Builders of handling and positioning machines buy their straight-line axes ready made. They need a compact motor-driven linear stage that moves a heavy fixture or workpiece level, back and forth. It is sold through dealers without a motor. The machine builder fits a servo, tooling and limit sensors with ordinary hand tools, and later greases the stage with the tooling still in place.

The stage works indoors, where dust and small chips fall on it but nobody washes it down. It is a middle-priced product: buyers compare it with other catalogue axes, yet expect it to keep its accuracy. If the drive is lost at creeping speed, the loaded stage must stop at its end without damage.

| Need | Target or limit |
|---|---|
| Volume | 500 a year |
| Working stroke | 350 mm |
| Payload, level and centred | 180 kg |
| Continuous thrust with the servo below | 430 N |
| Speed | at least 700 mm/s |
| Positioning error, approached from one side | 0.1 mm over any 300 mm |
| Length without motor | up to 700 mm |
| Width; height to tool face | up to 155 mm; up to 90 mm |
| Mass without motor | up to 10 kg |
| Surroundings | 10 to 40 °C |
| End stop, drive lost | 180 kg at 0.2 m/s |
| Servo to fit | 60 mm frame, 400 W, 3,000 rev/min; 1.27 N m rated, 3.8 N m peak; 50 mm pilot, four M5 on a 70 mm circle, shaft 14 × 30 mm |
| Tooling to fit | four M6 on 100 × 124 mm, two 6 mm dowels 124 mm apart across the stage |
| Machine bed | M6 fixings in two rows 80 mm apart, free along the length |
| Sensor brackets | M3, free along both sides |

**Design reasoning**

**What the stage must carry**

The payload weighs 180 × 9.81 = 1,766 N. The servo's rated thrust must reach 430 N, which speeds up the load at about 2 m/s². Its peak torque is three times the rated one, so I size the thrust path for 1,290 N. The third case is the end stop: payload and carriage weigh 182 kg, and the turning screw, coupling and rotor count for about 8 kg more. At 0.2 m/s that is ½ × 190 × 0.2² = 3.8 J.

**Decisions**

1. **A screw, not a belt.** On a 30 mm pulley the servo's 1.27 N m pulls only 1.27 / 0.015 = 85 N, so a belt would need a reducer of about 5:1. A ball screw gives the thrust directly.

2. **A lead of 16 mm.** At 90 % efficiency the thrust is 2π × 1.27 × 0.9 / 0.016 = 449 N, of which friction may take 19 N. A 20 mm lead gives 359 N, too little. A 10 mm lead runs at only 500 mm/s. At 3,000 rev/min, 16 mm gives 800 mm/s.

3. **A rolled screw of accuracy class C7.** It errs by 0.05 mm over 300 mm, half the allowance, so a ground screw isn't worth its price here. It is 15 mm over its crests and 12.8 mm at the root. With 541 mm between bearings, and taken as merely pinned at both, it first whirls at about 5,300 rev/min.

4. **Two rails with the screw midway.** One rail with the screw 35 mm beside it would take 1,290 × 0.035 = 45 N m of yaw at peak thrust. Two size 15 rails stand 70 mm apart, with four blocks at 74 mm centres along them. Each block carries 441 N; such blocks are rated above 15 kN static.

5. **A fixed cover over a low deck.** Bellows that fold to a sixth need 350 / 5 = 70 mm at each end. Buffer, nut and bearing flange leave only 3 and 28 mm there, so the stage would grow to about 734 mm. Instead the carriage's deck passes under a fixed cover, and two raised edges outside the cover take the tooling. The height adds up as rail seats at 31 mm, blocks to 55, deck to 64, cover from 66 to 77 and tool face at 79. The edges are 14 mm wide, centred on the tooling's 124 mm span, which makes the carriage 138 mm wide.

6. **An aluminium channel as the frame.** The 6063-T6 base weighs about 3 kg; the same section in steel would weigh over 8 kg and break the mass limit. It is 546 mm long: 351 of travel, 140 of carriage, 20 of nut, 6 of buffers, 5 of bearing flange and 24 of supports.

7. **Thrust held at the motor end only.** Two 12 × 28 × 8 angular contact bearings, back to back, are 16 mm wide, too wide for a 12 mm support. They sit in a steel cartridge that passes through support and end plate and enters the motor bracket, so screw and motor share one register. A threaded ring clamps the outer rings; a locknut clamps the inner rings between two hardened spacers.

8. **A floating bearing at the other end.** Over 30 K, aluminium outgrows the 541 mm of screw by about 0.2 mm. The outer ring of the 6000 bearing has 1 mm to slide inward and more outward.

9. **Parts that find the screw's line before they are tightened.** Block heights vary, so a close nut seat would bend the screw. The seat is 32.4 mm for a 31.98 mm nut, leaving 0.21 mm a side. The supports can shift 0.25 mm a side in their screw holes.

10. **A jaw coupling, 32 × 40 mm, rated 7 N m** against a peak of 3.8. The bracket has a window over it, so the builder clamps the motor's hub with a hex key.

11. **Buffers around the screw.** Polyurethane rings, 32 × 24 × 6 mm, stand 3 mm proud. The carriage's nut housing meets one and the nut's rim the other. The smaller contact is about 300 mm². With a modulus near 20 MPa, 3.8 J squeezes that ring by about 2.8 mm.

**Making 500 a year**

- Base, carriage and cover are extruded: each is one section along its length, and the volume pays for dies. The base's feet are milled first, then the rail seats with the base standing on them. The carriage's block pads are cut first and serve as datum for tool face and nut seat.
- End plates, supports and motor bracket are milled from 6061-T6. Each support's feet and bore are cut in one set-up, as are the bracket's pilot and register.
- Cartridge, retainer and spacers are turned from C45; the spacers are then hardened and ground.
- Buffers are cut from tube, and the red PVC side strips from an extrusion.
- Screw with nut, rails with blocks, bearings, seals, locknut, coupling and fasteners are bought.

**Cables**

The stage carries none. A slot along each side takes M3 nuts for sensors; motor leads run straight to the machine's cabinet.

**Assembly**

1. Screw the rails down against their shoulders and slide on the blocks.
2. Build the cartridge with seals, bearings, retainer and buffer, and screw it to the drive support.
3. On the bench, put the carriage over screw and nut, run in the four nut screws and leave them slack.
4. Lower this unit onto the blocks and tighten the 16 block screws.
5. Slide in the idle support with its buffer already glued in, then fit its bearing and circlip. Fit spacer, drive support, second spacer and locknut at the other end.
6. Fit the end plates snugly. Run the carriage to each end and tighten support and plate there.
7. Tighten the upper nut screws with the carriage 40 mm short of the drive buffer, and the lower ones at the idle end.
8. Fit coupling, bracket, strips and cover.

**Service**

A grease nozzle reaches screw and rails through the 9 mm gaps below the cover's lips. For the block nipples and the nut's oil hole, the cover screws and the idle plate come off. The cover then slides out lengthwise under the tooling, while the idle support stays on its own screws.

**Check against the brief**

| Target | Verdict |
|---|---|
| 350 mm stroke | Met, with 351 between buffers, if the tolerances of base, supports, carriage, nut, flange and buffers are set to hold within 1 mm in all; with 180 kg at full speed the last 50 at each end go to slowing and creeping, as under the weak spots, which leaves about 250 between the sensors |
| 180 kg | Met at steady speed: 441 N a block against 15 kN, about 13 MPa where the deck clears the frame's walls against a yield of 240; not shown for braking, which adds to both with the payload's height, so the greatest height must be worked out |
| 430 N | Not shown: 449 N leaves 19 for guides, seals and bearings, whose friction must be worked out, then tested |
| 700 mm/s | Met: 800 |
| 0.1 mm over 300 mm | To be tested near 20 °C, where the screw uses 0.05; can be missed at 40 °C, where its growth adds 0.07 unless the control corrects for it; the manual must give this correction for the room's temperature, 0.0035 mm per kelvin over 300 mm, and a test at 40 °C, with the screw warm from running, must confirm it before release |
| 700 × 155 × 90 mm | Met: 625 × 138 × 79 |
| 10 kg | To be weighed: estimated at 9 |
| 10 to 40 °C | Met for expansion: 0.2 mm against 1 mm of float |
| Stop at 0.2 m/s | To be tested at 10 and 40 °C: about 2.8 of 3 mm used, and all of it if warmth takes the modulus below 17 MPa, which would call for thicker buffers and a base longer to match; supports, plates and screws must first be checked by sums for the peak, about 3 kN at the idle end, where the contact is larger |
| Greasing under tooling | Met where the cover's 545 mm can slide out past the idle end, a room that buyers must still be asked about; the idle plate comes off for the nipples |
| Servo, tooling, bed and sensors | Met: pilot 50, M5 on 70, shaft bore 14; M6 on 100 × 124, dowels 124 apart; M6 slots 80 apart; an M3 slot each side |
| Keeping its accuracy | Not shown: the life of screw, guides and bearings must be worked out from their makers' ratings |
| Middle price | Not costed: needs quotes for 500 a year |

**Weak spots, the first and fourth still open**

- The buffers can't stop 180 kg at 800 mm/s, which is 61 J with the moving parts. The limit sensors must then sit 50 mm ahead of each buffer. If they stopped the load there, only about 250 mm of stroke would be left, so the manual must have them slow it to 0.2 m/s instead. At peak thrust that takes ½ × 190 × (0.8² − 0.2²) / 1,290 = 0.044 m, which leaves the control about 7 ms to react, and the load then creeps on to the end of its stroke. If the drive dies at full speed, the sensors brake nothing, and the load can break through the end and hit someone. The manual must therefore call for a guard on the machine that keeps people out of the load's path and catches the load, with its 61 J, if it breaks loose. Buyers haven't yet said whether they can fit one.
- The full load has 25 to 40 times the inertia of a typical 400 W rotor, so the servo must be tuned softly.
- The screw doesn't lock itself. Upright use needs a brake and a far smaller load.
- The cover keeps off falling chips, but dust can blow in through the gaps beside it; a dust run must show that the wipers of nut and blocks keep it out of the balls.
- The cover isn't a rest: about 65 N at mid-span bends it onto the deck.
- The cartridge enters the bracket by only 2 mm, and the chamfers leave 1 mm of that in contact, so the bracket must be seated squarely before it is tightened.

design.py (build123d, millimetres) builds the pieces and their assembly, and ends with product, the parts list, where each made piece names the folder of its shop programs. Its other words: bodies: what moves as one, the first standing still; joins: how the copies of a body hold; joints: a tree, each at 0 in the pose drawn; stops: copies that meet at the end of a range; couples: gears, screws, belts and cables; order: each copy with the way it comes from, and how far; show: about six seconds of the product at work; part_of: the larger machine; carries: the load of its use; yearly: how many are made in a year; spec: the ratings, loads, sizes and flows of such a product; drives: what moves each axis; tools: tool points with their payload; unit: two parts of one bought reducer or screw. Part 1 of 2:

FILE: design.py
"""Twin-rail ball screw stage: 120 mm body, 350 mm stroke, 16 mm lead; a bare axis, without its motor."""
import math

from build123d import *


# X runs along the stage from its middle toward the motor; heights count from the base's underside.
# Pieces that stand across the stage or turn with the screw are built with their own Z along it.

PITCH = {3: 0.5, 4: 0.7, 5: 0.8, 6: 1.0}
CLEARANCE = {3: 3.4, 4: 4.5, 5: 5.5}
COUNTERBORE = {3: 6, 4: 8, 5: 10}
CAP_HEAD = {3: (5.5, 2.5), 4: (7, 3), 5: (8.5, 4)}  # ISO 4762: head diameter, key
FINE_PITCH = 1
LEAD_IN, EDGE_BREAK = 0.5, 0.3
REAM_STOCK, REAM_ROOM = 0.2, 0.6
AXIS_Z = 37

# Base
BASE_L, BASE_W, BASE_H = 546, 120, 57
END_X, SIDE_Y = BASE_L / 2, BASE_W / 2
FOOT_CHAMFER, SHOULDER_R = 3, 6
WALL_Y, LIP_Y, LIP_Z = 56, 53, 44
SEAT_Z, LEDGE_Z = 31, 32.5
TROUGH_Y, TROUGH_Z = 26, 8
RELIEF_Y, RELIEF_Z = 26, 2  # the underside bears only below the rails
CHAMBER_Y, CHAMBER_Z, CHAMBER_W, CHAMBER_H = 40.5, 16, 21, 8
FOOT_SLOT_Y, FOOT_SLOT = 40, (8.2, 2.2, 16.5, 6.8)  # mouth, lip, width, depth: slot 8 for drop-in M6 T-nuts
SIDE_SLOT_Z, SIDE_SLOT = 15.5, (5, 1.8, 11.5, 4.55)  # slot 5 for the drop-in M3 T-nuts of sensor brackets
LOW_PORT, HIGH_PORT = (47, 24.5), (56, 48)  # screw ports, M5 and M3
PORT_THREAD = {5: 16, 3: 12}
STRIP_L, STRIP_W, STRIP_T, STRIP_Z = 532, 14.5, 1, 33.5
STRIP_RECESS_W, STRIP_RECESS = 15, 0.8

# Size 15 profile rails and low blocks
RAIL_L, RAIL_W, RAIL_H, RAIL_Y, RAIL_END_CHAMFER = 510, 15, 13, 35, 1.5
RAIL_PITCH, RAIL_BOLTS, RAIL_CBORE_D, RAIL_CBORE = 60, 9, 7.5, 6
DATUM_Y = RAIL_Y + RAIL_W / 2
BLOCK_L, BLOCK_W, BLOCK_H, BLOCK_GAP = 39.5, 34, 24, 3.2
BLOCK_HOLES, BLOCK_THREAD, BLOCK_SPACING = 26, 5, 74
CAP_L, CAP_SCREW_Y, NIPPLE_Z, NIPPLE_THREAD = 8.7, 9, 18.5, 4

# Carriage
CARRIAGE_X = -114.5
CARRIAGE_L, CARRIAGE_W, TABLE_Z = 140, 138, 79
PAD_Z, DECK_Z, DECK_Y, SKIRT_Z = SEAT_Z + BLOCK_H, 64, 55, 54
PAD_Y, WALL_GAP = RAIL_Y + BLOCK_W / 2, 1.5
KEEL_W, KEEL_Z, KEEL_BORE = 35, 13, 24  # the nut housing is extruded with the table
DECK_CBORE = 5.2  # an M4 x 8 goes 4.2 into the block's thread
BLOCK_DATUM_Y, BLOCK_DATUM_H = RAIL_Y - BLOCK_W / 2, 3  # the far rail's blocks lie against this shoulder
TOOL_PITCH, TOOL_SPAN, TOOL_THREAD = 100, 124, 12  # four M6
TOOL_DOWEL, TOOL_DOWEL_DEPTH = 6, 10  # H7, for ISO 2338 pins

# Rolled ball screw 1616, four starts, with its flanged nut
SCREW_D, LEAD, STARTS, GROOVE_W, GROOVE_DEPTH = 15, 16, 4, 3, 1.1
NUT_D, NUT_L, NUT_COLLAR, NUT_PLAY = 32, 45, 10, 0.02  # g6
NUT_STEP_D, NUT_STEP, OIL_HOLE, OIL_THREAD = 33.5, 1, 6, 7
NUT_FLANGE_D, NUT_FLANGE_T, NUT_FLATS, NUT_PCD, NUT_HOLE_ANGLE = 53, 10, 34, 42, 30
NUT_SEAT, NUT_THREAD = 27, 12
NUT_SEAT_D = NUT_D + 0.4  # the nut finds the screw's line before it is bolted, whatever the blocks' height
WIPER_D, WIPER_T, WIPER_RECESS, WIPER_PRESS = 24, 3, 4, 0.05
WIPER_KEYS = (26, 4)  # span, width
NUT_X = CARRIAGE_X + CARRIAGE_L / 2
NUT_NOSE = NUT_FLANGE_T + NUT_COLLAR

# Bearing supports and end plates
SUPPORT_T, TOWER_Y, TOWER_Z, EAR_Z, EAR_CBORE = 12, 27, 74, 45, 5
BELLY_Y, BELLY_Z = 22, 12
EAR_PLAY = 0.3  # a side, between the rails' shoulders: each support finds the nut's line before it is bolted
SUPPORT_X = END_X - SUPPORT_T / 2
INNER_X = END_X - SUPPORT_T
IDLE_T, DRIVE_T = 8, 13
PLATE_GRIP = 3  # metal under the screw heads: the M3 go 9 and the M5 13 into their ports
PLATE_LIFT = 0.5  # the plates end above the base's milled feet, which alone bear on the machine
PLATE_DRILLS = {5: (5.8, 10), 4: (4.5, 8), 3: (3.7, 6.3)}  # hole, counterbore: wide where the thread is an extruded port
RIDGE, EAVE, PLATE_SHOULDER_Z = (32, 77), (54, 70), 54
TIE = (22, 57)  # M4 from each end plate into its support
DOWEL, DOWEL_D, DOWEL_L, DOWEL_OUT = (11, 67), 4, 10, 4
DOWEL_PRESS = (DOWEL_D - 0.03, DOWEL_L - DOWEL_OUT)  # diameter, depth
DOWEL_SLIP = (DOWEL_D + 0.03, DOWEL_OUT + 0.5)
CLIP_ROOM_D, CLIP_ROOM = 27, 5.5  # clears the circlip and the floating outer ring

# Polyurethane buffers, 90 Shore A: their whole face meets the keel or the steel rim of the nut, clear of its wiper
BUFFER_D, BUFFER_BORE = NUT_D, WIPER_D
BUFFER_T, BUFFER_RECESS = 6, 3
BUFFER_SEAT = BUFFER_D + 0.4

# Fixed end
FLANGE_D, FLANGE_T, FLANGE_PCD, FLANGE_CBORE = 48, 5, 40, 3.2
CARTRIDGE_D, CARTRIDGE_L, CARTRIDGE_PLAY, CARTRIDGE_PASSAGE = 34, 32, 0.04, 34.5
CARTRIDGE_X = INNER_X - FLANGE_T
FIXED_BORE, FIXED_D, FIXED_W = 12, 28, 8  # 7001 angular contact bearing
SEAL_BORE, SEAL_D, SEAL_W = 16, 24, 3
SEAL_SQUEEZE = 0.15  # a side, at the lip and at the rubber case
SEAL_SEAT, BEARING_SEAT = BUFFER_RECESS + SEAL_W, 7  # their shoulders, from the flange's face
WEB_BORE = 19  # of the shoulders that the seals are pressed against
RETAINER_SEAT = BEARING_SEAT + 2 * FIXED_W
RETAINER_D, RETAINER_L, RETAINER_NOSE_D, RETAINER_NOSE = 30, 7, 27.5, 1.5  # M30 x 1
RETAINER_WEB, PIN_HOLE_D, PIN_HOLE_DEPTH, PIN_HOLE_PCD = 3.5, 2.5, 2, 24
THREAD_RELIEF, RELIEF_D, THREAD_CHAMFER = 2, RETAINER_D + 0.2, 0.7
SPACER_L, SPACER_BORE = 6.5, FIXED_BORE + 0.03
LOCKNUT_D, LOCKNUT_FLATS, LOCKNUT_L, SET_SCREW_Z, SET_SCREW_L = 22, 19, 8, 5.5, 5  # RN12, M12 x 1
LOCKNUT_NOSE_D, LOCKNUT_NOSE = 17, 3
FIXED_X = CARTRIDGE_X + BEARING_SEAT
RETAINER_X = CARTRIDGE_X + RETAINER_SEAT
SHOULDER_X = FIXED_X - SPACER_L
LOCKNUT_X = RETAINER_X + SPACER_L

# Floating end
FLOAT_BORE, FLOAT_D, FLOAT_W, FLOAT_PLAY = 10, 26, 8, 1  # 6000-2RS bearing; its play along the screw, each way
FLOAT_SEAT, FLOAT_JOURNAL = 8, FLOAT_BORE + 0.01  # m5
FLOAT_X = -END_X + FLOAT_SEAT - FLOAT_PLAY - FLOAT_W
NECK_D, NECK_L, STUB_L = 12.5, 6.5, 3
CLIP_GROOVE, CLIP_D, CLIP_T = 8, 16, 1  # DIN 6799

# Motor bracket
BRACKET_X = END_X + DRIVE_T
BRACKET_L, BRACKET_W, BRACKET_CORNER, BRACKET_BLEND = 58, 70, 12, 2
BRACKET_FLOOR, BRACKET_PCD, BRACKET_DOWEL = 5, 42, -29  # the dowel lies below the screw
DOWEL_LOOSE = (DOWEL_D + 0.3, DOWEL_OUT + 1)  # the cartridge alone centres the bracket; the dowel keeps it upright
WINDOW_L, WINDOW_W, WINDOW_R = 48, 26, 5
MOTOR_PILOT, MOTOR_PCD, MOTOR_THREAD, MOTOR_SHAFT = 50, 70, 12, 14  # 60 mm servo flange with four M5

# Jaw coupling 32 x 40
COUPLING_X, COUPLING_D, COUPLING_SEAT, COUPLING_TURN = 294, 32, 10, -6
HUB_L, JAW_L, JAW_BORE, JAW_ROOT_R, SLIT_W, HUB_HINGE = 13, 13.5, 19, 1.5, 1.5, 3.5
CLAMP_SIZE, CLAMP_L, CLAMP_R, CLAMP_SEAT, CLAMP_CBORE_D = 4, 12, 11, 3, 7.5  # class 12.9 at 4.5 N m: the hub holds 12 N m, three times the peak
SPIDER_L, SPIDER_LEG, SPIDER_RING, SPIDER_BORE = 14, 5.5, 18.5, 14.5
SPIDER_PRELOAD, SPIDER_CROWN = 0.15, 0.25  # only the legs' crowns are squeezed, so the hubs plug together by hand
SPIDER_SPAN = COUPLING_D - 0.5

# Cover, screwed to the bearing supports as in use. A grease nozzle reaches screw and rails through the gaps under its lips;
# with the idle plate off, it slides out beneath the tooling and bares the nipples and the nut's oil hole
COVER_L, COVER_Y, COVER_LIP_Z, COVER_WING = 545, 53, 66, 2
COVER_SCREW_Y, COVER_THREAD, COUNTERSINK_D = 22, 9, 6.8  # for ISO 10642 M3

BUFFER_PROUD = BUFFER_T - BUFFER_RECESS
TRAVEL_MIN = -INNER_X + BUFFER_PROUD - (CARRIAGE_X - CARRIAGE_L / 2)
TRAVEL_MAX = CARTRIDGE_X - BUFFER_PROUD - (NUT_X + NUT_NOSE)
STROKE = 350
OVERRUN = (TRAVEL_MAX - TRAVEL_MIN - STROKE) / 2
TURN_PER_MM = -360 / LEAD  # right-handed
PAYLOAD_KG = 180  # centred, with the stage lying level

UP = (Align.CENTER, Align.CENTER, Align.MIN)
DOWN = (Align.CENTER, Align.CENTER, Align.MAX)
SIDES = (-1, 1)


def pair(place):
    return [(side * place[0], place[1]) for side in SIDES]


def grid(length, width):
    return [(a * length / 2, b * width / 2) for b in SIDES for a in SIDES]


def bolt_circle(diameter, height=0, angle=45):
    """Four holes on a circle, each so many degrees from upright."""
    turn = math.radians(angle)
    return [(u, height + v) for u, v in grid(diameter * math.sin(turn), diameter * math.cos(turn))]


RAIL_XS = [(k - (RAIL_BOLTS - 1) / 2) * RAIL_PITCH for k in range(RAIL_BOLTS)]
RAIL_HOLES = [(x, side * RAIL_Y) for side in SIDES for x in RAIL_XS]
EAR_HOLES = grid(2 * SUPPORT_X, 2 * RAIL_Y)
COVER_HOLES = grid(2 * SUPPORT_X, 2 * COVER_SCREW_Y)
BLOCKS = grid(BLOCK_SPACING, 2 * RAIL_Y)
DECK_HOLES = [(x + u, y + v) for x, y in BLOCKS for u, v in grid(BLOCK_HOLES, BLOCK_HOLES)]
TOOL_HOLES = grid(TOOL_PITCH, TOOL_SPAN)
TOOL_DOWELS = [(0, side * TOOL_SPAN / 2) for side in SIDES]
NUT_HOLES = bolt_circle(NUT_PCD, AXIS_Z, NUT_HOLE_ANGLE)
FLANGE_HOLES = bolt_circle(FLANGE_PCD, AXIS_Z)
BRACKET_HOLES = bolt_circle(BRACKET_PCD, AXIS_Z)
PLATE_SCREWS = {5: pair(LOW_PORT), 4: pair(TIE), 3: pair(HIGH_PORT)}


# ---------------------------------------------------------------- features

def symmetric(*half):
    """A sketch from the corners (x, y) or (x, y, radius) of its right half, from the bottom up."""
    corners = [*half, *((-c[0], *c[1:]) for c in reversed(half))]
    with BuildSketch() as outline:
        Polygon(*(c[:2] for c in corners), align=None)
        for x, y, radius in (c for c in corners if len(c) == 3):
            fillet(outline.vertices().sort_by_distance((x, y, 0))[0], radius)
    return outline.sketch


def from_above(points, z):
    return Locations(*((x, y, z) for x, y in points))


def from_below(points, z=0):
    return Locations(*(Location((x, y, z), (180, 0, 0)) for x, y in points))


def bore(diameter, depth, lead_in=0.0):
    """A hole down from the current places, with a chamfer at its mouth."""
    Cylinder(diameter / 2, depth, align=DOWN, mode=Mode.SUBTRACT)
    if lead_in:
        Cone(diameter / 2, diameter / 2 + lead_in, lead_in, align=DOWN, mode=Mode.SUBTRACT)


def tap_drill_depth(size, thread):
    return thread + 3 * PITCH[size]


def blind_thread(size, thread):
    bore(size, thread)
    bore(size - PITCH[size], tap_drill_depth(size, thread))


def reamed(diameter, depth):
    bore(diameter, depth, EDGE_BREAK)
    bore(round(diameter) - REAM_STOCK, depth + REAM_ROOM)


def t_slot(mouth, lip, width, depth, stock=0.0):
    return symmetric((mouth / 2, -stock), (mouth / 2, lip), (width / 2, lip, 0.5), (width / 2, lip + depth, 0.5))


def rims(part, diameter, *heights):
    """The circular edges of that diameter at those heights."""
    return [e for e in part.edges().filter_by(GeomType.CIRCLE)
            if abs(2 * e.radius - diameter) < 0.001 and any(abs(e.arc_center.Z - z) < 0.001 for z in heights)]


# ---------------------------------------------------------------- sections

def base_section(stock=0.0):
    """The channel; as extruded it has stock on the feet, the rail seats and their shoulders."""
    outline = symmetric(
        (RELIEF_Y - RELIEF_Z, RELIEF_Z), (RELIEF_Y + stock, -stock), (SIDE_Y - FOOT_CHAMFER - stock, -stock), (SIDE_Y, FOOT_CHAMFER),
        (SIDE_Y, BASE_H, SHOULDER_R), (LIP_Y, BASE_H, 0.5), (LIP_Y, LIP_Z, 1), (WALL_Y, LIP_Z - 2, 1), (WALL_Y, LEDGE_Z, 1.5),
        (DATUM_Y - stock, LEDGE_Z), (DATUM_Y - stock, SEAT_Z + stock), (TROUGH_Y, SEAT_Z + stock), (TROUGH_Y, TROUGH_Z, 3))
    foot_slot, side_slot = t_slot(*FOOT_SLOT, stock), t_slot(*SIDE_SLOT)
    with BuildSketch() as section:
        add(outline)
        with Locations(*pair((FOOT_SLOT_Y, 0))):
            add(foot_slot, mode=Mode.SUBTRACT)
        with Locations(*(Location((side * SIDE_Y, SIDE_SLOT_Z), side * 90) for side in SIDES)):
            add(side_slot, mode=Mode.SUBTRACT)
        with Locations(*pair((SIDE_Y, STRIP_Z))):
            Rectangle(2 * STRIP_RECESS, STRIP_RECESS_W, mode=Mode.SUBTRACT)
        with Locations(*pair((CHAMBER_Y, CHAMBER_Z))):
            RectangleRounded(CHAMBER_W, CHAMBER_H, 2, mode=Mode.SUBTRACT)
        with Locations(*pair(LOW_PORT)):
            Circle((5 - PITCH[5]) / 2, mode=Mode.SUBTRACT)
            Rectangle(2, LOW_PORT[1] - CHAMBER_Z, align=(Align.CENTER, Align.MAX), mode=Mode.SUBTRACT)
        with Locations(*pair(HIGH_PORT)):
            Circle((3 - PITCH[3]) / 2, mode=Mode.SUBTRACT)
        with Locations((0, HIGH_PORT[1])):
            Rectangle(2 * HIGH_PORT[0], 1.4, mode=Mode.SUBTRACT)
    return section.sketch


def carriage_section(stock=0.0):
    """Deck, raised edges and nut housing; as extruded it has stock on the block pads and the tool face."""
    edge, keel = CARRIAGE_W / 2, KEEL_W / 2
    outline = symmetric(
        (keel, KEEL_Z, 4), (keel, PAD_Z - stock), (DECK_Y, PAD_Z - stock), (DECK_Y, SKIRT_Z), (edge, SKIRT_Z, 1),
        (edge, TABLE_Z - LEAD_IN), (edge - LEAD_IN - stock, TABLE_Z + stock),
        (DECK_Y + LEAD_IN + stock, TABLE_Z + stock), (DECK_Y, TABLE_Z - LEAD_IN), (DECK_Y, DECK_Z, 1))
    with BuildSketch() as wall_room:
        with Locations((PAD_Y, 0)):
            Rectangle(SIDE_Y + WALL_GAP - PAD_Y, BASE_H + WALL_GAP, align=Align.MIN)
        for y, radius in ((SIDE_Y, SHOULDER_R + WALL_GAP), (PAD_Y, 1.8)):
            fillet(wall_room.vertices().sort_by_distance((y, BASE_H, 0))[0], radius)
        mirror(about=Plane.YZ)
    with BuildSketch() as section:
        add(outline)
        add(wall_room.sketch, mode=Mode.SUBTRACT)
        Polygon((keel, PAD_Z - BLOCK_DATUM_H - LEAD_IN), (BLOCK_DATUM_Y + stock, PAD_Z - BLOCK_DATUM_H + stock),
                (BLOCK_DATUM_Y + stock, PAD_Z), (keel, PAD_Z), align=None)
        with Locations((0, AXIS_Z)):
            Circle(KEEL_BORE / 2, mode=Mode.SUBTRACT)
    return section.sketch


def cover_section():
    """A flat top with wings at the slope of the end plates, each ending in a lip."""
    slope = (RIDGE[1] - EAVE[1]) / (EAVE[0] - RIDGE[0])
    inner = COVER_Y - COVER_WING
    knee = RIDGE[0] + (RIDGE[1] - COVER_WING - TOWER_Z) / slope
    return symmetric(
        (knee, TOWER_Z, 6), (inner, RIDGE[1] - COVER_WING - slope * (inner - RIDGE[0]), 1), (inner, COVER_LIP_Z, 0.5),
        (COVER_Y, COVER_LIP_Z, 0.5), (COVER_Y, RIDGE[1] - slope * (COVER_Y - RIDGE[0]), 3), (*RIDGE, 8))


def plate_outline():
    return symmetric((SIDE_Y - FOOT_CHAMFER, PLATE_LIFT), (SIDE_Y, PLATE_LIFT + FOOT_CHAMFER), (SIDE_Y, PLATE_SHOULDER_Z, 3),
                     (EAVE[0], BASE_H + 1, 4.5), (*EAVE, 3), (*RIDGE, 8))


def support_outline():
    ear = DATUM_Y - EAR_PLAY
    return symmetric((BELLY_Y, BELLY_Z, 8), (BELLY_Y, SEAT_Z, 3.5), (ear - LEAD_IN, SEAT_Z), (ear, SEAT_Z + LEAD_IN),
                     (ear, EAR_Z, 1), (TOWER_Y, EAR_Z, 3.5), (TOWER_Y, TOWER_Z, 2))


def bracket_outline():
    with BuildSketch() as outline:
        Rectangle(BRACKET_W, BRACKET_W)
        chamfer(outline.vertices(), BRACKET_CORNER)
        fillet(outline.vertices(), BRACKET_BLEND)
    return outline.sketch


def rail_section(play=0.0):
    side, waist, top = RAIL_W / 2 + play, RAIL_W / 2 - 2 + play, RAIL_H + play
    return symmetric((side - 0.5, 0), (side, 0.5), (side, 3.5), (waist, 5.5, 1.5), (waist, 8, 1.5), (side, 10), (side, top - 1), (side - 0.8, top))


# ---------------------------------------------------------------- made pieces

def make_base():
    section = Plane.YZ * base_section()
    with BuildPart() as base:
        extrude(section, END_X, both=True)
        with from_above(RAIL_HOLES + EAR_HOLES, SEAT_Z):
            bore(4, SEAT_Z - CHAMBER_Z)
        for size, thread in PORT_THREAD.items():
            with Locations(*(across(side * END_X, y, z, side) for side in SIDES for y, z in PLATE_SCREWS[size])):
                bore(size, thread)
    return base.part


def make_carriage():
    section = Plane.YZ * carriage_section()
    with BuildPart() as carriage:
        extrude(section, CARRIAGE_L / 2, both=True)
        with from_above(DECK_HOLES, DECK_Z):
            bore(CLEARANCE[4], DECK_Z - PAD_Z)
            bore(COUNTERBORE[4], DECK_CBORE)
        with from_above(TOOL_HOLES, TABLE_Z):
            blind_thread(6, TOOL_THREAD)
        with from_above(TOOL_DOWELS, TABLE_Z):
            reamed(TOOL_DOWEL, TOOL_DOWEL_DEPTH)
        with Locations(across(CARRIAGE_L / 2)):
            bore(NUT_SEAT_D, NUT_SEAT, EDGE_BREAK)  # for the body of the 1616 nut
        with Locations(*(across(CARRIAGE_L / 2, y, z) for y, z in NUT_HOLES)):
            blind_thread(4, NUT_THREAD)
    return carriage.part


def make_cover():
    section = Plane.YZ * cover_section()
    with BuildPart() as cover:
        extrude(section, COVER_L / 2, both=True)
        with from_above(COVER_HOLES, RIDGE[1]):
            CounterSinkHole(CLEARANCE[3] / 2, COUNTERSINK_D / 2, counter_sink_angle=90)
    return cover.part


def make_side_strip():
    with BuildPart() as strip:
        Box(STRIP_L, STRIP_T, STRIP_W)
    return strip.part


def end_plate(thickness):
    """What both end plates share; the face at Z = 0 lies against the base."""
    outline = plate_outline()
    with BuildPart() as plate:
        extrude(outline, thickness)
        for size, holes in PLATE_SCREWS.items():
            with from_above(holes, thickness):
                bore(PLATE_DRILLS[size][0], thickness)
                bore(PLATE_DRILLS[size][1], thickness - PLATE_GRIP)
        with from_below(pair(DOWEL)):
            reamed(*DOWEL_SLIP)
    return plate.part


def make_idle_plate():
    blank = end_plate(IDLE_T)
    with BuildPart() as plate:
        add(blank)
        with from_below([(0, AXIS_Z)]):
            bore(CLIP_ROOM_D, CLIP_ROOM, LEAD_IN)
    return plate.part


def make_drive_plate():
    blank = end_plate(DRIVE_T)
    with BuildPart() as plate:
        add(blank)
        with from_below([(0, AXIS_Z)]):
            bore(CARTRIDGE_PASSAGE, DRIVE_T, LEAD_IN)
        with from_above(BRACKET_HOLES, DRIVE_T):
            bore(4, DRIVE_T)
        with Locations((0, AXIS_Z + BRACKET_DOWEL, DRIVE_T)):
            reamed(*DOWEL_PRESS)
    return plate.part


def support():
    """What both bearing supports share; the face at Z = 0 looks toward the carriage."""
    outline = support_outline()
    with BuildPart() as block:
        extrude(outline, SUPPORT_T)
        with Locations(*(Location((side * RAIL_Y, EAR_Z, SUPPORT_T / 2), (-90, 0, 0)) for side in SIDES)):
            bore(CLEARANCE[4], EAR_Z - SEAT_Z)
            bore(COUNTERBORE[4], EAR_CBORE)
        with Locations(*(Location((side * COVER_SCREW_Y, TOWER_Z, SUPPORT_T / 2), (-90, 0, 0)) for side in SIDES)):
            blind_thread(3, COVER_THREAD)
        with from_above(pair(TIE), SUPPORT_T):
            bore(4, SUPPORT_T)
        with from_above(pair(DOWEL), SUPPORT_T):
            reamed(*DOWEL_PRESS)
    return block.part


def make_idle_support():
    blank = support()
    with BuildPart() as block:
        add(blank)
        with Locations((0, AXIS_Z, SUPPORT_T)):
            bore(FLOAT_D, FLOAT_SEAT, LEAD_IN)  # H7: the 6000 bearing floats in it
            bore(BUFFER_BORE, SUPPORT_T)
        with from_below([(0, AXIS_Z)]):
            bore(BUFFER_SEAT, BUFFER_RECESS, EDGE_BREAK)
    return block.part


def make_drive_support():
    blank = support()
    with BuildPart() as block:
        add(blank)
        with Locations((0, AXIS_Z, SUPPORT_T)):
            bore(CARTRIDGE_D, SUPPORT_T, LEAD_IN)
        with from_below([(0, AXIS_Z)]):
            bore(CARTRIDGE_D, SUPPORT_T, LEAD_IN)
        with from_above(FLANGE_HOLES, SUPPORT_T):
            bore(3, SUPPORT_T)
    return block.part


def make_motor_bracket():
    outline = bracket_outline()
    with BuildPart() as bracket:
        extrude(outline, BRACKET_L)
        with Locations((0, 0, BRACKET_L)):
            bore(MOTOR_PILOT, BRACKET_L - BRACKET_FLOOR, LEAD_IN)  # H7, for the pilot of a 60 mm servo
        with from_above(bolt_circle(MOTOR_PCD), BRACKET_L):
            blind_thread(5, MOTOR_THREAD)
        with from_below([(0, 0)]):
            bore(CARTRIDGE_D, BRACKET_FLOOR, LEAD_IN)
        with from_below(bolt_circle(BRACKET_PCD)):
            bore(CLEARANCE[4], BRACKET_FLOOR)
        with from_below([(0, BRACKET_DOWEL)]):
            bore(*DOWEL_LOOSE, EDGE_BREAK)
        with BuildSketch(Plane.XZ):
            with Locations((0, BRACKET_L / 2)):
                RectangleRounded(WINDOW_W, WINDOW_L, WINDOW_R)
        extrude(amount=-BRACKET_W / 2, mode=Mode.SUBTRACT)
    return bracket.part


def make_bearing_cartridge():
    body = CARTRIDGE_D - CARTRIDGE_PLAY
    with BuildPart() as cartridge:
        Cylinder(FLANGE_D / 2, FLANGE_T, align=UP)
        Cylinder(body / 2, CARTRIDGE_L, align=UP)
        chamfer(rims(cartridge, FLANGE_D, 0) + rims(cartridge, body, CARTRIDGE_L), LEAD_IN)
        with Locations((0, 0, CARTRIDGE_L)):
            bore(WEB_BORE, CARTRIDGE_L)
            bore(RETAINER_D, CARTRIDGE_L - RETAINER_SEAT)
        with Locations((0, 0, RETAINER_SEAT + THREAD_RELIEF / 2)):
            bore(RELIEF_D, THREAD_RELIEF)
        with Locations((0, 0, RETAINER_SEAT - THREAD_RELIEF / 2)):
            bore(FIXED_D, 2 * FIXED_W - THREAD_RELIEF / 2, EDGE_BREAK)  # H7, for two 7001 bearings
        with from_below([(0, 0)]):
            bore(BUFFER_SEAT, BUFFER_RECESS, EDGE_BREAK)
        with from_below([(0, 0)], BUFFER_RECESS):
            bore(SEAL_D, SEAL_W, EDGE_BREAK)
        with from_below(bolt_circle(FLANGE_PCD)):
            bore(CLEARANCE[3], FLANGE_T)
            bore(COUNTERBORE[3], FLANGE_CBORE)
    return cartridge.part


def make_bearing_retainer():
    with BuildPart() as retainer:
        Cylinder(RETAINER_NOSE_D / 2, RETAINER_NOSE, align=UP)
        with Locations((0, 0, RETAINER_NOSE)):
            Cylinder(RETAINER_D / 2, RETAINER_L - RETAINER_NOSE, align=UP)
        chamfer(rims(retainer, RETAINER_D, RETAINER_NOSE, RETAINER_L), THREAD_CHAMFER)
        with from_below([(0, 0)]):
            bore(WEB_BORE, RETAINER_L)
            bore(SEAL_D, RETAINER_L - RETAINER_WEB, EDGE_BREAK)
        with from_above(bolt_circle(PIN_HOLE_PCD), RETAINER_L):
            bore(PIN_HOLE_D, PIN_HOLE_DEPTH)  # for a pin spanner
    return retainer.part


def make_spacer():
    with BuildPart() as spacer:
        Cylinder(SEAL_BORE / 2, SPACER_L, align=UP)
        Hole(SPACER_BORE / 2)
        chamfer(spacer.edges().filter_by(GeomType.CIRCLE), EDGE_BREAK)
    return spacer.part


def ring(inside, outside, width, edge=0.0):
    with BuildPart() as part:
        Cylinder(outside / 2, width, align=UP)
        Hole(inside / 2)
        if edge:
            chamfer(part.edges().filter_by(GeomType.CIRCLE), edge)
    return part.part


def make_buffer():
    return ring(BUFFER_BORE, BUFFER_D, BUFFER_T)


# ---------------------------------------------------------------- bought pieces

def make_rail():
    section = Plane.YZ * rail_section()
    with BuildPart() as rail:
        Box(RAIL_L, RAIL_W, RAIL_H, align=UP)
        chamfer(rail.edges().filter_by(Axis.Z) + rail.edges().filter_by(Axis.Y).group_by(Axis.Z)[-1], RAIL_END_CHAMFER)
        extrude(section, RAIL_L / 2, both=True, mode=Mode.INTERSECT)
        with from_above([(x, 0) for x in RAIL_XS], RAIL_H):
            bore(CLEARANCE[4], RAIL_H)
            bore(RAIL_CBORE_D, RAIL_CBORE, EDGE_BREAK)
    return rail.part


def make_guide_block():
    side = BLOCK_W / 2
    outline = symmetric((side, BLOCK_GAP, 1), (side, BLOCK_H, 0.5), (8, BLOCK_H), (7.5, BLOCK_H - 0.5))
    section = Plane.YZ * (outline - rail_section(0.04))
    with BuildPart() as block:
        extrude(section, BLOCK_L / 2, both=True)
        with from_above(grid(BLOCK_HOLES, BLOCK_HOLES), BLOCK_H):
            blind_thread(4, BLOCK_THREAD)
    return block.part


def make_block_cap():
    """Ball return cap with its wiper and the heads of its two screws; it reaches along +X from the block."""
    side = BLOCK_W / 2 - 0.3
    section = Plane.YZ * (symmetric((side, BLOCK_GAP, 1), (side, BLOCK_H - 0.6, 2)) - rail_section(0.1))
    with BuildPart() as cap:
        extrude(section, CAP_L, dir=(1, 0, 0))
        with Locations(across(CAP_L, 0, NIPPLE_Z)):
            blind_thread(4, NIPPLE_THREAD + 1)
        with Locations(*(across(CAP_L + 0.8, y, z) for y, z in pair((CAP_SCREW_Y, NIPPLE_Z)))):
            Cylinder(2.2, 0.8, align=DOWN)
            for turn in (0, 90):
                Box(2.6, 0.6, 1.2, rotation=(0, 0, turn), mode=Mode.SUBTRACT)
    return cap.part


def make_grease_nipple():
    with BuildPart() as nipple:
        with BuildSketch():
            RegularPolygon(2.5, 6, major_radius=False)
        extrude(amount=2)
        Cylinder(2, NIPPLE_THREAD, align=DOWN)
        with Locations((0, 0, 3.2)):
            Sphere(1.9)
        Hole(0.5)
    return nipple.part


def make_ball_screw():
    start, step = FLOAT_X + FLOAT_W + NECK_L, 3 * LEAD / STARTS
    half_angle = 180 * GROOVE_W / LEAD
    groove_r = (GROOVE_W ** 2 / 4 + GROOVE_DEPTH ** 2) / (2 * GROOVE_DEPTH)

    def groove_point(turn, share):
        rise = groove_r - math.sqrt(groove_r ** 2 - (share * GROOVE_W / 2) ** 2)
        return Vector(SCREW_D / 2 - GROOVE_DEPTH + rise, 0).rotate(Axis.Z, turn + share * half_angle)

    with BuildSketch() as section:
        with BuildLine():
            for turn in range(0, 360, 360 // STARTS):
                Spline(*(groove_point(turn, share) for share in (-1, -0.6, 0, 0.6, 1)))
                CenterArc((0, 0), SCREW_D / 2, turn + half_angle, 360 / STARTS - 2 * half_angle)
        make_face()
    twist = Solid.extrude_linear_with_rotation(section.face(), (0, 0, 0), (0, 0, step), 360 * step / LEAD)
    bottom, *flanks, top = twist.faces().sort_by(Axis.Z)
    repeats = [Pos(0, 0, start + k * step) for k in range(round((SHOULDER_X - start) / step))]
    rolled = Solid(Shell([repeats[0] * bottom, *(place * flank for place in repeats for flank in flanks), repeats[-1] * top]))
    groove = FLOAT_X - CLIP_T - 0.05
    with BuildPart() as ends:
        for diameter, z0, z1 in ((FLOAT_BORE, FLOAT_X - STUB_L, groove), (CLIP_GROOVE, groove, FLOAT_X),
                                 (FLOAT_JOURNAL, FLOAT_X, FLOAT_X + FLOAT_W), (NECK_D, FLOAT_X + FLOAT_W, start),
                                 (FIXED_BORE, SHOULDER_X, COUPLING_X), (COUPLING_SEAT, COUPLING_X, COUPLING_X + HUB_L)):
            with Locations((0, 0, z0)):
                Cylinder(diameter / 2, z1 - z0, align=UP)
        chamfer(rims(ends, FLOAT_BORE, FLOAT_X - STUB_L) + rims(ends, FIXED_BORE, COUPLING_X) + rims(ends, COUPLING_SEAT, COUPLING_X + HUB_L), 0.4)
    with BuildPart() as screw:
        add(rolled, clean=False)
        add(ends.part, clean=False)
    return screw.part


def make_ball_nut():
    """The flange's seating face lies at Z = 0; balls and returns stay undrawn."""
    body, tail = NUT_D - NUT_PLAY, NUT_NOSE - NUT_L
    with BuildPart() as nut:
        Cylinder(NUT_FLANGE_D / 2, NUT_FLANGE_T, align=UP)
        Cylinder(NUT_STEP_D / 2, NUT_FLANGE_T + NUT_STEP, align=UP)
        with Locations((0, 0, tail)):
            Cylinder(body / 2, NUT_L, align=UP)
        chamfer(rims(nut, body, tail, NUT_NOSE) + rims(nut, NUT_FLANGE_D, 0, NUT_FLANGE_T), LEAD_IN)
        Box(NUT_FLATS, 2 * NUT_FLANGE_D, 2 * NUT_L, mode=Mode.INTERSECT)
        Hole(SCREW_D / 2 + 0.1)
        with Locations((0, 0, NUT_NOSE), Location((0, 0, tail), (180, 0, 0))):
            bore(WIPER_D, WIPER_RECESS)
            Box(*WIPER_KEYS, WIPER_RECESS, align=DOWN, mode=Mode.SUBTRACT)
        with from_above(bolt_circle(NUT_PCD, 0, NUT_HOLE_ANGLE), NUT_FLANGE_T):
            bore(CLEARANCE[4], NUT_FLANGE_T)
        with Locations(Location((0, NUT_FLANGE_D / 2, NUT_FLANGE_T / 2), (-90, 0, 0))):
            bore(OIL_HOLE, OIL_THREAD, LEAD_IN)  # M6, left open for the buyer's nipple or oil line
            bore(2, NUT_FLANGE_D / 2)
    return nut.part


def make_nut_wiper():
    with BuildPart() as wiper:
        Cylinder((WIPER_D + WIPER_PRESS) / 2, WIPER_T, align=UP)
        Box(*WIPER_KEYS, WIPER_T, align=UP)
        Hole(SCREW_D / 2 + 0.1)
    return wiper.part


def make_locknut():
    with BuildPart() as nut:
        with Locations((0, 0, LOCKNUT_NOSE)):
            Cylinder(LOCKNUT_D / 2, LOCKNUT_L - LOCKNUT_NOSE, align=UP)
        chamfer(nut.edges().filter_by(GeomType.CIRCLE), LEAD_IN)
        Cylinder(LOCKNUT_NOSE_D / 2, LOCKNUT_NOSE, align=UP)
        Box(LOCKNUT_FLATS, LOCKNUT_D + 2, LOCKNUT_L, align=UP, mode=Mode.INTERSECT)
        Hole(FIXED_BORE / 2)
        with Locations(Location((0, LOCKNUT_D / 2, SET_SCREW_Z), (-90, 0, 0))):
            bore(3, LOCKNUT_D / 2)
    return nut.part


def coupling_hub(shaft):
    """The slit lies along +Y and the two jaws along X; the clamp screw goes in from +X."""
    with BuildPart() as gap:
        with Locations((-SPIDER_LEG / 2, -SPIDER_LEG / 2, HUB_L)):
            Box(COUPLING_D, COUPLING_D, JAW_L, align=Align.MIN)
        fillet(gap.edges().group_by(Axis.Z)[0], JAW_ROOT_R)
    with BuildPart() as hub:
        Cylinder(COUPLING_D / 2, HUB_L + JAW_L, align=UP)
        chamfer(rims(hub, COUPLING_D, 0, HUB_L + JAW_L), LEAD_IN)
        with Locations((0, 0, HUB_L + JAW_L)):
            bore(JAW_BORE, JAW_L, LEAD_IN)
        with PolarLocations(0, 2, start_angle=45):
            add(gap.part, mode=Mode.SUBTRACT)
        with from_below([(0, 0)]):
            bore(shaft, HUB_L, LEAD_IN)
        with Locations((0, HUB_HINGE, 0)):
            Box(SLIT_W, COUPLING_D, HUB_L, align=UP, mode=Mode.SUBTRACT)
        with Locations(Location((COUPLING_D / 2, CLAMP_R, HUB_L / 2), (0, 90, 0))):
            bore(CLAMP_CBORE_D, COUPLING_D / 2 - CLAMP_SEAT)
            bore(CLEARANCE[CLAMP_SIZE], COUPLING_D / 2)
            bore(CLAMP_SIZE, COUPLING_D)
    return hub.part


def make_screw_hub():
    return coupling_hub(COUPLING_SEAT)


def make_motor_hub():
    return coupling_hub(MOTOR_SHAFT)


def make_spider():
    crown = (SPIDER_LEG + SPIDER_PRELOAD) / 2
    end = crown - SPIDER_CROWN
    with BuildPart() as spider:
        with BuildSketch(Plane.XZ, Plane.YZ) as leg:
            with BuildLine():
                for side in SIDES:
                    ThreePointArc((side * end, 0), (side * crown, SPIDER_L / 2), (side * end, SPIDER_L))
                for z in (0, SPIDER_L):
                    Line((-end, z), (end, z))
            make_face()
            fillet(leg.vertices(), JAW_ROOT_R)
        extrude(amount=COUPLING_D / 2, both=True)
        Cylinder(SPIDER_SPAN / 2, SPIDER_L, align=UP, mode=Mode.INTERSECT)
        Cylinder(SPIDER_RING / 2, SPIDER_L, align=UP)
        Hole(SPIDER_BORE / 2)  # lets the motor shaft's end in
    return spider.part


def make_fixed_inner_ring():
    return ring(FIXED_BORE, 17.1, FIXED_W, EDGE_BREAK)


def make_fixed_outer_ring():
    """With its balls and cage, which lie below the ring's faces."""
    with BuildPart() as outer:
        Cylinder(FIXED_D / 2, FIXED_W, align=UP)
        chamfer(outer.edges().filter_by(GeomType.CIRCLE), EDGE_BREAK)
        Hole(17.2 / 2)
        with Locations((0, 0, FIXED_W), Rotation(180, 0, 0)):
            bore(23, 1)
    return outer.part


def make_floating_inner_ring():
    return ring(FLOAT_BORE, 15.1, FLOAT_W)


def make_floating_outer_ring():
    return ring(15.2, FLOAT_D, FLOAT_W, EDGE_BREAK)


def make_shaft_seal():
    """The back lies at Z = 0 and the lip points up, toward the bearings."""
    lip, case = SEAL_BORE / 2 - SEAL_SQUEEZE, SEAL_D / 2 + SEAL_SQUEEZE
    with BuildPart() as seal:
        with BuildSketch(Plane.XZ):
            Polygon((lip + 0.8, 0), (case, 0), (case, SEAL_W), (case - 1.2, SEAL_W), (case - 1.2, 1), (lip + 1.6, 1),
                    (lip + 0.8, SEAL_W - 0.4), (lip, SEAL_W - 0.4), (lip, SEAL_W - 1.2), align=None)
        revolve(axis=Axis.Z)
    return seal.part


def make_circlip():
    with BuildPart() as clip:
        Cylinder(CLIP_D / 2, CLIP_T, align=UP)
        Hole(CLIP_GROOVE / 2)
        Box(CLIP_D, 0.8 * CLIP_GROOVE, CLIP_T, align=(Align.MIN, Align.CENTER, Align.MIN), mode=Mode.SUBTRACT)
    return clip.part


def make_dowel():
    with BuildPart() as dowel:
        Cylinder(DOWEL_D / 2, DOWEL_L, align=UP)
        chamfer(dowel.edges().filter_by(GeomType.CIRCLE), 0.4)
    return dowel.part


def hex_socket(key, top):
    with BuildSketch(Plane.XY.offset(top)) as socket:
        RegularPolygon(key / 2, 6, major_radius=False)
    return socket.sketch


def make_cap_screw(size, length):
    head, key = CAP_HEAD[size]
    socket = hex_socket(key, size)
    with BuildPart() as screw:
        Cylinder(head / 2, size, align=UP)
        Cylinder(size / 2, length, align=DOWN)
        chamfer(rims(screw, head, size) + rims(screw, size, -length), size / 10)
        extrude(socket, -0.55 * size, mode=Mode.SUBTRACT)
    return screw.part


def make_cover_screw():
    socket = hex_socket(2, 0)
    with BuildPart() as screw:
        Cone(1.5, 3.35, 1.85, align=DOWN)
        Cylinder(1.5, 10, align=DOWN)
        extrude(socket, -1.3, mode=Mode.SUBTRACT)
    return screw.part


def make_set_screw():
    socket = hex_socket(1.5, 0)
    with BuildPart() as screw:
        Cylinder(1.5, SET_SCREW_L, align=DOWN)
        chamfer(rims(screw, 3, -SET_SCREW_L), 0.35)
        extrude(socket, -2, mode=Mode.SUBTRACT)
    return screw.part


# ---------------------------------------------------------------- assembly

def across(x, y=0, z=AXIS_Z, way=1):
    """A place whose Y is up and whose Z points along the stage: toward the motor (way 1) or away (-1)."""
    return Location(Plane((x, y, z), x_dir=(0, way, 0), z_dir=(way, 0, 0)))


def block_end(x, y, way):
    return Location((CARRIAGE_X + x + way * BLOCK_L / 2, y, SEAT_Z), (0, 0, 90 - 90 * way))

if __name__ == "__main__":
    m3x12, m4x8, m4x12, m4x16, m4x20, m5x16 = (make_cap_screw(*size) for size in ((3, 12), (4, 8), (4, 12), (4, 16), (4, 20), (5, 16)))
    rail, block, cap, nipple, wiper = make_rail(), make_guide_block(), make_block_cap(), make_grease_nipple(), make_nut_wiper()
    inner_ring, outer_ring, seal, spacer = make_fixed_inner_ring(), make_fixed_outer_ring(), make_shaft_seal(), make_spacer()
    strip, buffer, dowel, cover_screw = make_side_strip(), make_buffer(), make_dowel(), make_cover_screw()
    clamp_screw = make_cap_screw(CLAMP_SIZE, CLAMP_L)
    plate_seats = [(way * (END_X + PLATE_GRIP), way) for way in SIDES]
    screw_hub_place = across(COUPLING_X) * Rot(0, 0, COUPLING_TURN + 45)
    motor_hub_place = across(COUPLING_X + 2 * HUB_L + SPIDER_L, way=-1) * Rot(0, 0, 225 - COUPLING_TURN)
    clamp_place = Location((CLAMP_SEAT, CLAMP_R, HUB_L / 2), (0, 90, 0))
    assembly = Compound(children=[
        Location((0, 0, 0)) * make_base(),  # Base-1
        *[Location((0, side * (SIDE_Y - STRIP_RECESS + STRIP_T / 2), STRIP_Z)) * strip for side in SIDES],  # Side strip
        *[Location((0, side * RAIL_Y, SEAT_Z)) * rail for side in SIDES],  # Rail
        *[Location((x, y, SEAT_Z + RAIL_H - RAIL_CBORE)) * m4x16 for x, y in RAIL_HOLES],  # Rail screw
        *[Location((CARRIAGE_X + x, y, SEAT_Z)) * block for x, y in BLOCKS],  # Guide block
        *[block_end(x, y, way) * cap for x, y in BLOCKS for way in SIDES],  # Block cap
        *[block_end(x, y, math.copysign(1, x)) * across(CAP_L, 0, NIPPLE_Z) * nipple for x, y in BLOCKS],  # Grease nipple
        Location((CARRIAGE_X, 0, 0)) * make_carriage(),  # Carriage-1
        *[Location((CARRIAGE_X + x, y, DECK_Z - DECK_CBORE)) * m4x8 for x, y in DECK_HOLES],  # Block screw
        across(0) * make_ball_screw(),  # Ball screw-1
        across(NUT_X) * make_ball_nut(),  # Ball nut-1
        across(NUT_X + NUT_NOSE - WIPER_RECESS) * wiper,  # Nut wiper-1
        across(NUT_X + NUT_NOSE - NUT_L + WIPER_RECESS, way=-1) * wiper,  # Nut wiper-2
        *[across(NUT_X + NUT_FLANGE_T, y, z) * m4x20 for y, z in NUT_HOLES],  # Nut screw
        across(-INNER_X, 0, 0, -1) * make_idle_support(),  # Idle support-1
        across(INNER_X, 0, 0) * make_drive_support(),  # Drive support-1
        *[Location((x, y, EAR_Z - EAR_CBORE)) * m4x16 for x, y in EAR_HOLES],  # Support screw
        across(FLOAT_X) * make_floating_inner_ring(),  # Floating bearing inner-1
        across(FLOAT_X) * make_floating_outer_ring(),  # Floating bearing outer-1
        across(FLOAT_X - CLIP_T) * make_circlip(),  # Circlip-1
        across(-INNER_X - BUFFER_RECESS) * buffer,  # Buffer-1
        across(CARTRIDGE_X + BUFFER_RECESS, way=-1) * buffer,  # Buffer-2
        across(CARTRIDGE_X) * make_bearing_cartridge(),  # Bearing cartridge-1
        *[across(CARTRIDGE_X + FLANGE_CBORE, y, z, -1) * m3x12 for y, z in FLANGE_HOLES],  # Cartridge screw
        *[across(FIXED_X + k * FIXED_W) * inner_ring for k in range(2)],  # Fixed bearing inner
        *[across(FIXED_X + k * FIXED_W) * outer_ring for k in range(2)],  # Fixed bearing outer
        across(RETAINER_X) * make_bearing_retainer(),  # Bearing retainer-1
        across(CARTRIDGE_X + SEAL_SEAT - SEAL_W) * seal,  # Shaft seal-1
        across(RETAINER_X + RETAINER_L - RETAINER_WEB, way=-1) * seal,  # Shaft seal-2
        *[across(x) * spacer for x in (SHOULDER_X, RETAINER_X)],  # Spacer
        across(LOCKNUT_X) * make_locknut(),  # Locknut-1
        Location((LOCKNUT_X + SET_SCREW_Z, 0, AXIS_Z + FIXED_BORE / 2 + SET_SCREW_L)) * make_set_screw(),  # Set screw-1
        across(-END_X, 0, 0, -1) * make_idle_plate(),  # Idle plate-1
        across(END_X, 0, 0) * make_drive_plate(),  # Drive plate-1
        *[across(way * (END_X + DOWEL_OUT - DOWEL_L), y, z, way) * dowel for way in SIDES for y, z in pair(DOWEL)],  # Dowel
        *[across(x, y, z, way) * m5x16 for x, way in plate_seats for y, z in PLATE_SCREWS[5]],  # Lower plate screw
        *[across(x, y, z, way) * m3x12 for x, way in plate_seats for y, z in PLATE_SCREWS[3]],  # Upper plate screw
        *[across(x, y, z, way) * m4x12 for x, way in plate_seats for y, z in PLATE_SCREWS[4]],  # Tie screw
        screw_hub_place * make_screw_hub(),  # Screw hub-1
        across(COUPLING_X + HUB_L) * Rot(0, 0, COUPLING_TURN) * make_spider(),  # Spider-1
        motor_hub_place * make_motor_hub(),  # Motor hub-1
        *[hub_place * clamp_place * clamp_screw for hub_place in (screw_hub_place, motor_hub_place)],  # Clamp screw
        across(BRACKET_X + DOWEL_OUT - DOWEL_L, 0, AXIS_Z + BRACKET_DOWEL) * dowel,  # Dowel-5
        across(BRACKET_X) * make_motor_bracket(),  # Motor bracket-1
        *[across(BRACKET_X + BRACKET_FLOOR, y, z) * m4x12 for y, z in BRACKET_HOLES],  # Bracket screw
        Location((0, 0, 0)) * make_cover(),  # Cover-1
        *[Location((x, y, RIDGE[1] - 0.04)) * cover_screw for x, y in COVER_HOLES],  # Cover screw
    ])


def copies(name, last, first=1):
    return [f"{name}-{k}" for k in range(first, last + 1)]


def made(folder, material, finish, **more):
    return {"folder": folder, "material": material, "finish": finish, **more}


def thread(male, size, start, end, pitch=None):
    return {"male": male, "d": size, "pitch": pitch or PITCH[size], "from": list(start), "to": list(end)}


def put(names, way, travel):
    return {"put": names, "from": way, "travel": travel}


ABOVE, MOTOR_END, IDLE_END = [0, 0, 1], [1, 0, 0], [-1, 0, 0]
ANODISED, BLACK = "anodised aluminium", "blackened steel"
GUIDE = "linear guide size 15, rail 510 long with two TRS15VN blocks"
BALL_SCREW = "ball screw SFY1616 C7, rolled, 16 lead, ends machined, with flanged nut"
FIXED_BEARING = "angular contact bearing 7001 AC, 12 x 28 x 8, matched back to back"
COUPLING = "backlash-free jaw coupling 32 x 40, clamp hubs bored 10 and 14, spider 98 Shore A, 7 N m"
CLAMP_THREAD = thread(False, CLAMP_SIZE, (-SLIT_W / 2, CLAMP_R, HUB_L / 2), (-CLAMP_R, CLAMP_R, HUB_L / 2))

product = {
    "name": "Twin-rail ball screw linear stage, 120 wide, 350 stroke, bare axis",
    "yearly": 500,
    "pieces": {
        "Base": made("base", "aluminium 6063-T6", ANODISED),
        "Carriage": made("carriage", "aluminium 6061-T6", ANODISED),
        "Cover": made("cover", "aluminium 6061-T6", ANODISED),
        "Side strip": made("side_strip", "PVC", "#f5261d plastic"),
        "Idle plate": made("idle_plate", "aluminium 6061-T6", ANODISED),
        "Drive plate": made("drive_plate", "aluminium 6061-T6", ANODISED),
        "Idle support": made("idle_support", "aluminium 6061-T6", ANODISED),
        "Drive support": made("drive_support", "aluminium 6061-T6", ANODISED),
        "Motor bracket": made("motor_bracket", "aluminium 6061-T6", ANODISED),
        "Bearing cartridge": made("bearing_cartridge", "steel C45", "nickel", threads=[
            thread(False, RETAINER_D, (0, 0, CARTRIDGE_L), (0, 0, RETAINER_SEAT + THREAD_RELIEF / 2), FINE_PITCH)]),
        "Bearing retainer": made("bearing_retainer", "steel C45", BLACK, threads=[
            thread(True, RETAINER_D, (0, 0, RETAINER_L), (0, 0, RETAINER_NOSE), FINE_PITCH)]),
        "Spacer": made("spacer", "steel C45", BLACK),
        "Buffer": made("buffer", "TPU", "#75716d plastic"),
        "Rail": {"bought": GUIDE, "material": "steel", "finish": "steel", "grams": 650},
        "Guide block": {"bought": GUIDE, "material": "steel", "finish": "steel", "grams": 140, "threads": [
            thread(False, 4, (x, y, BLOCK_H), (x, y, BLOCK_H - BLOCK_THREAD)) for x, y in grid(BLOCK_HOLES, BLOCK_HOLES)]},
        "Block cap": {"bought": GUIDE, "material": "acetal (POM)", "finish": "black plastic", "grams": 6, "threads": [
            thread(False, 4, (CAP_L, 0, NIPPLE_Z), (CAP_L - NIPPLE_THREAD - 1, 0, NIPPLE_Z))]},
        "Grease nipple": {"bought": "grease nipple M4 x 0.7, straight", "material": "steel", "finish": "nickel", "grams": 0.8, "threads": [
            thread(True, 4, (0, 0, 0), (0, 0, -NIPPLE_THREAD))]},
        "Ball screw": {"bought": BALL_SCREW, "material": "steel", "finish": "steel", "grams": 660, "threads": [
            thread(True, FIXED_BORE, (0, 0, LOCKNUT_X - THREAD_RELIEF), (0, 0, COUPLING_X), FINE_PITCH)]},
        "Ball nut": {"bought": BALL_SCREW, "material": "steel", "finish": "dark grey steel", "grams": 260},
        "Nut wiper": {"bought": BALL_SCREW, "material": "acetal (POM)", "finish": "black plastic", "grams": 1},
        # Balls and cages count as part of the bearings' outer rings
        "Fixed bearing inner": {"bought": FIXED_BEARING, "material": "steel", "finish": "steel", "grams": 7},
        "Fixed bearing outer": {"bought": FIXED_BEARING, "material": "steel", "finish": "steel", "grams": 14},
        "Floating bearing inner": {"bought": "BEARING 6000"},
        "Floating bearing outer": {"bought": "BEARING 6000"},
        "Shaft seal": {"bought": "lip seal G 16 x 24 x 3, NBR", "material": "rubber NBR", "finish": "black rubber", "grams": 1.3},
        "Locknut": {"bought": "ball screw locknut RN12, M12 x 1", "material": "steel", "finish": BLACK, "grams": 12, "threads": [
            thread(False, FIXED_BORE, (0, 0, 0), (0, 0, LOCKNUT_L), FINE_PITCH),
            thread(False, 3, (0, LOCKNUT_D / 2, SET_SCREW_Z), (0, FIXED_BORE / 2, SET_SCREW_Z))]},
        "Screw hub": {"bought": COUPLING, "material": "aluminium", "finish": ANODISED, "grams": 30, "threads": [CLAMP_THREAD]},
        "Motor hub": {"bought": COUPLING, "material": "aluminium", "finish": ANODISED, "grams": 28, "threads": [CLAMP_THREAD]},
        "Spider": {"bought": COUPLING, "material": "TPU", "finish": "#d2202a plastic", "grams": 4},
        "Clamp screw": {"bought": COUPLING, "material": "steel", "finish": BLACK, "grams": 2, "threads": [
            thread(True, CLAMP_SIZE, (0, 0, 0), (0, 0, -CLAMP_L))]},
        "Circlip": {"bought": "DIN6799 8"},
        "Dowel": {"bought": "ISO2338 4x10"},
        "Set screw": {"bought": "socket set screw M3 x 5 with brass tip", "material": "steel", "finish": BLACK, "grams": 0.2, "threads": [
            thread(True, 3, (0, 0, 0), (0, 0, -SET_SCREW_L))]},
        "Rail screw": {"bought": "ISO4762 M4x16", "finish": BLACK},
        "Support screw": {"bought": "ISO4762 M4x16", "finish": BLACK},
        "Block screw": {"bought": "ISO4762 M4x8", "finish": BLACK},
        "Nut screw": {"bought": "ISO4762 M4x20", "finish": BLACK},
        "Cartridge screw": {"bought": "ISO4762 M3x12", "finish": BLACK},
        "Lower plate screw": {"bought": "ISO4762 M5x16", "finish": BLACK},
        "Upper plate screw": {"bought": "ISO4762 M3x12", "finish": BLACK},
        "Tie screw": {"bought": "ISO4762 M4x12", "finish": BLACK},
        "Bracket screw": {"bought": "ISO4762 M4x12", "finish": BLACK},
        "Cover screw": {"bought": "ISO10642 M3x10"},
    },
    "bodies": {
        "frame": ["Base-1"],
        "carriage": ["Carriage-1", "Ball nut-1", *copies("Nut wiper", 2), *copies("Nut screw", 4), *copies("Guide block", 4),
                     *copies("Block cap", 8), *copies("Grease nipple", 4), *copies("Block screw", 16)],
        "screw": ["Ball screw-1", "Floating bearing inner-1", "Circlip-1", *copies("Fixed bearing inner", 2), *copies("Spacer", 2),
                  "Locknut-1", "Set screw-1", "Screw hub-1", "Spider-1", "Motor hub-1", *copies("Clamp screw", 2)],
    },
    "joins": [
        *[[name, "Base-1", "glue"] for name in copies("Side strip", 2)],  # adhesive tape
        ["Buffer-1", "Idle support-1", "glue"],  # polyurethane adhesive; a blow only presses the ring into its seat
        ["Buffer-2", "Bearing cartridge-1", "glue"],
        ["Shaft seal-1", "Bearing cartridge-1", "press"],
        ["Shaft seal-2", "Bearing retainer-1", "press"],
        *[[name, "Ball nut-1", "press"] for name in copies("Nut wiper", 2)],  # they come keyed and fixed in the nut
        ["Floating bearing inner-1", "Ball screw-1", "press"],
        *[[name, "Idle support-1", "press"] for name in copies("Dowel", 2)],
        *[[name, "Drive support-1", "press"] for name in copies("Dowel", 4, 3)],
        ["Dowel-5", "Drive plate-1", "press"],
        ["Screw hub-1", "Ball screw-1", "clamp"],
        ["Spider-1", "Screw hub-1", "press"],  # the legs are preloaded between the jaws: no backlash
        ["Motor hub-1", "Spider-1", "press"],
    ],
    "joints": [
        {"name": "travel", "type": "slide", "on": "frame", "moves": "carriage", "at": [CARRIAGE_X, 0, AXIS_Z], "axis": [1, 0, 0],
         "range": [TRAVEL_MIN, TRAVEL_MAX]},
        {"name": "screw", "type": "hinge", "on": "frame", "moves": "screw", "at": [FIXED_X + FIXED_W, 0, AXIS_Z], "axis": [1, 0, 0],
         "range": [TRAVEL_MAX * TURN_PER_MM, TRAVEL_MIN * TURN_PER_MM]},
    ],
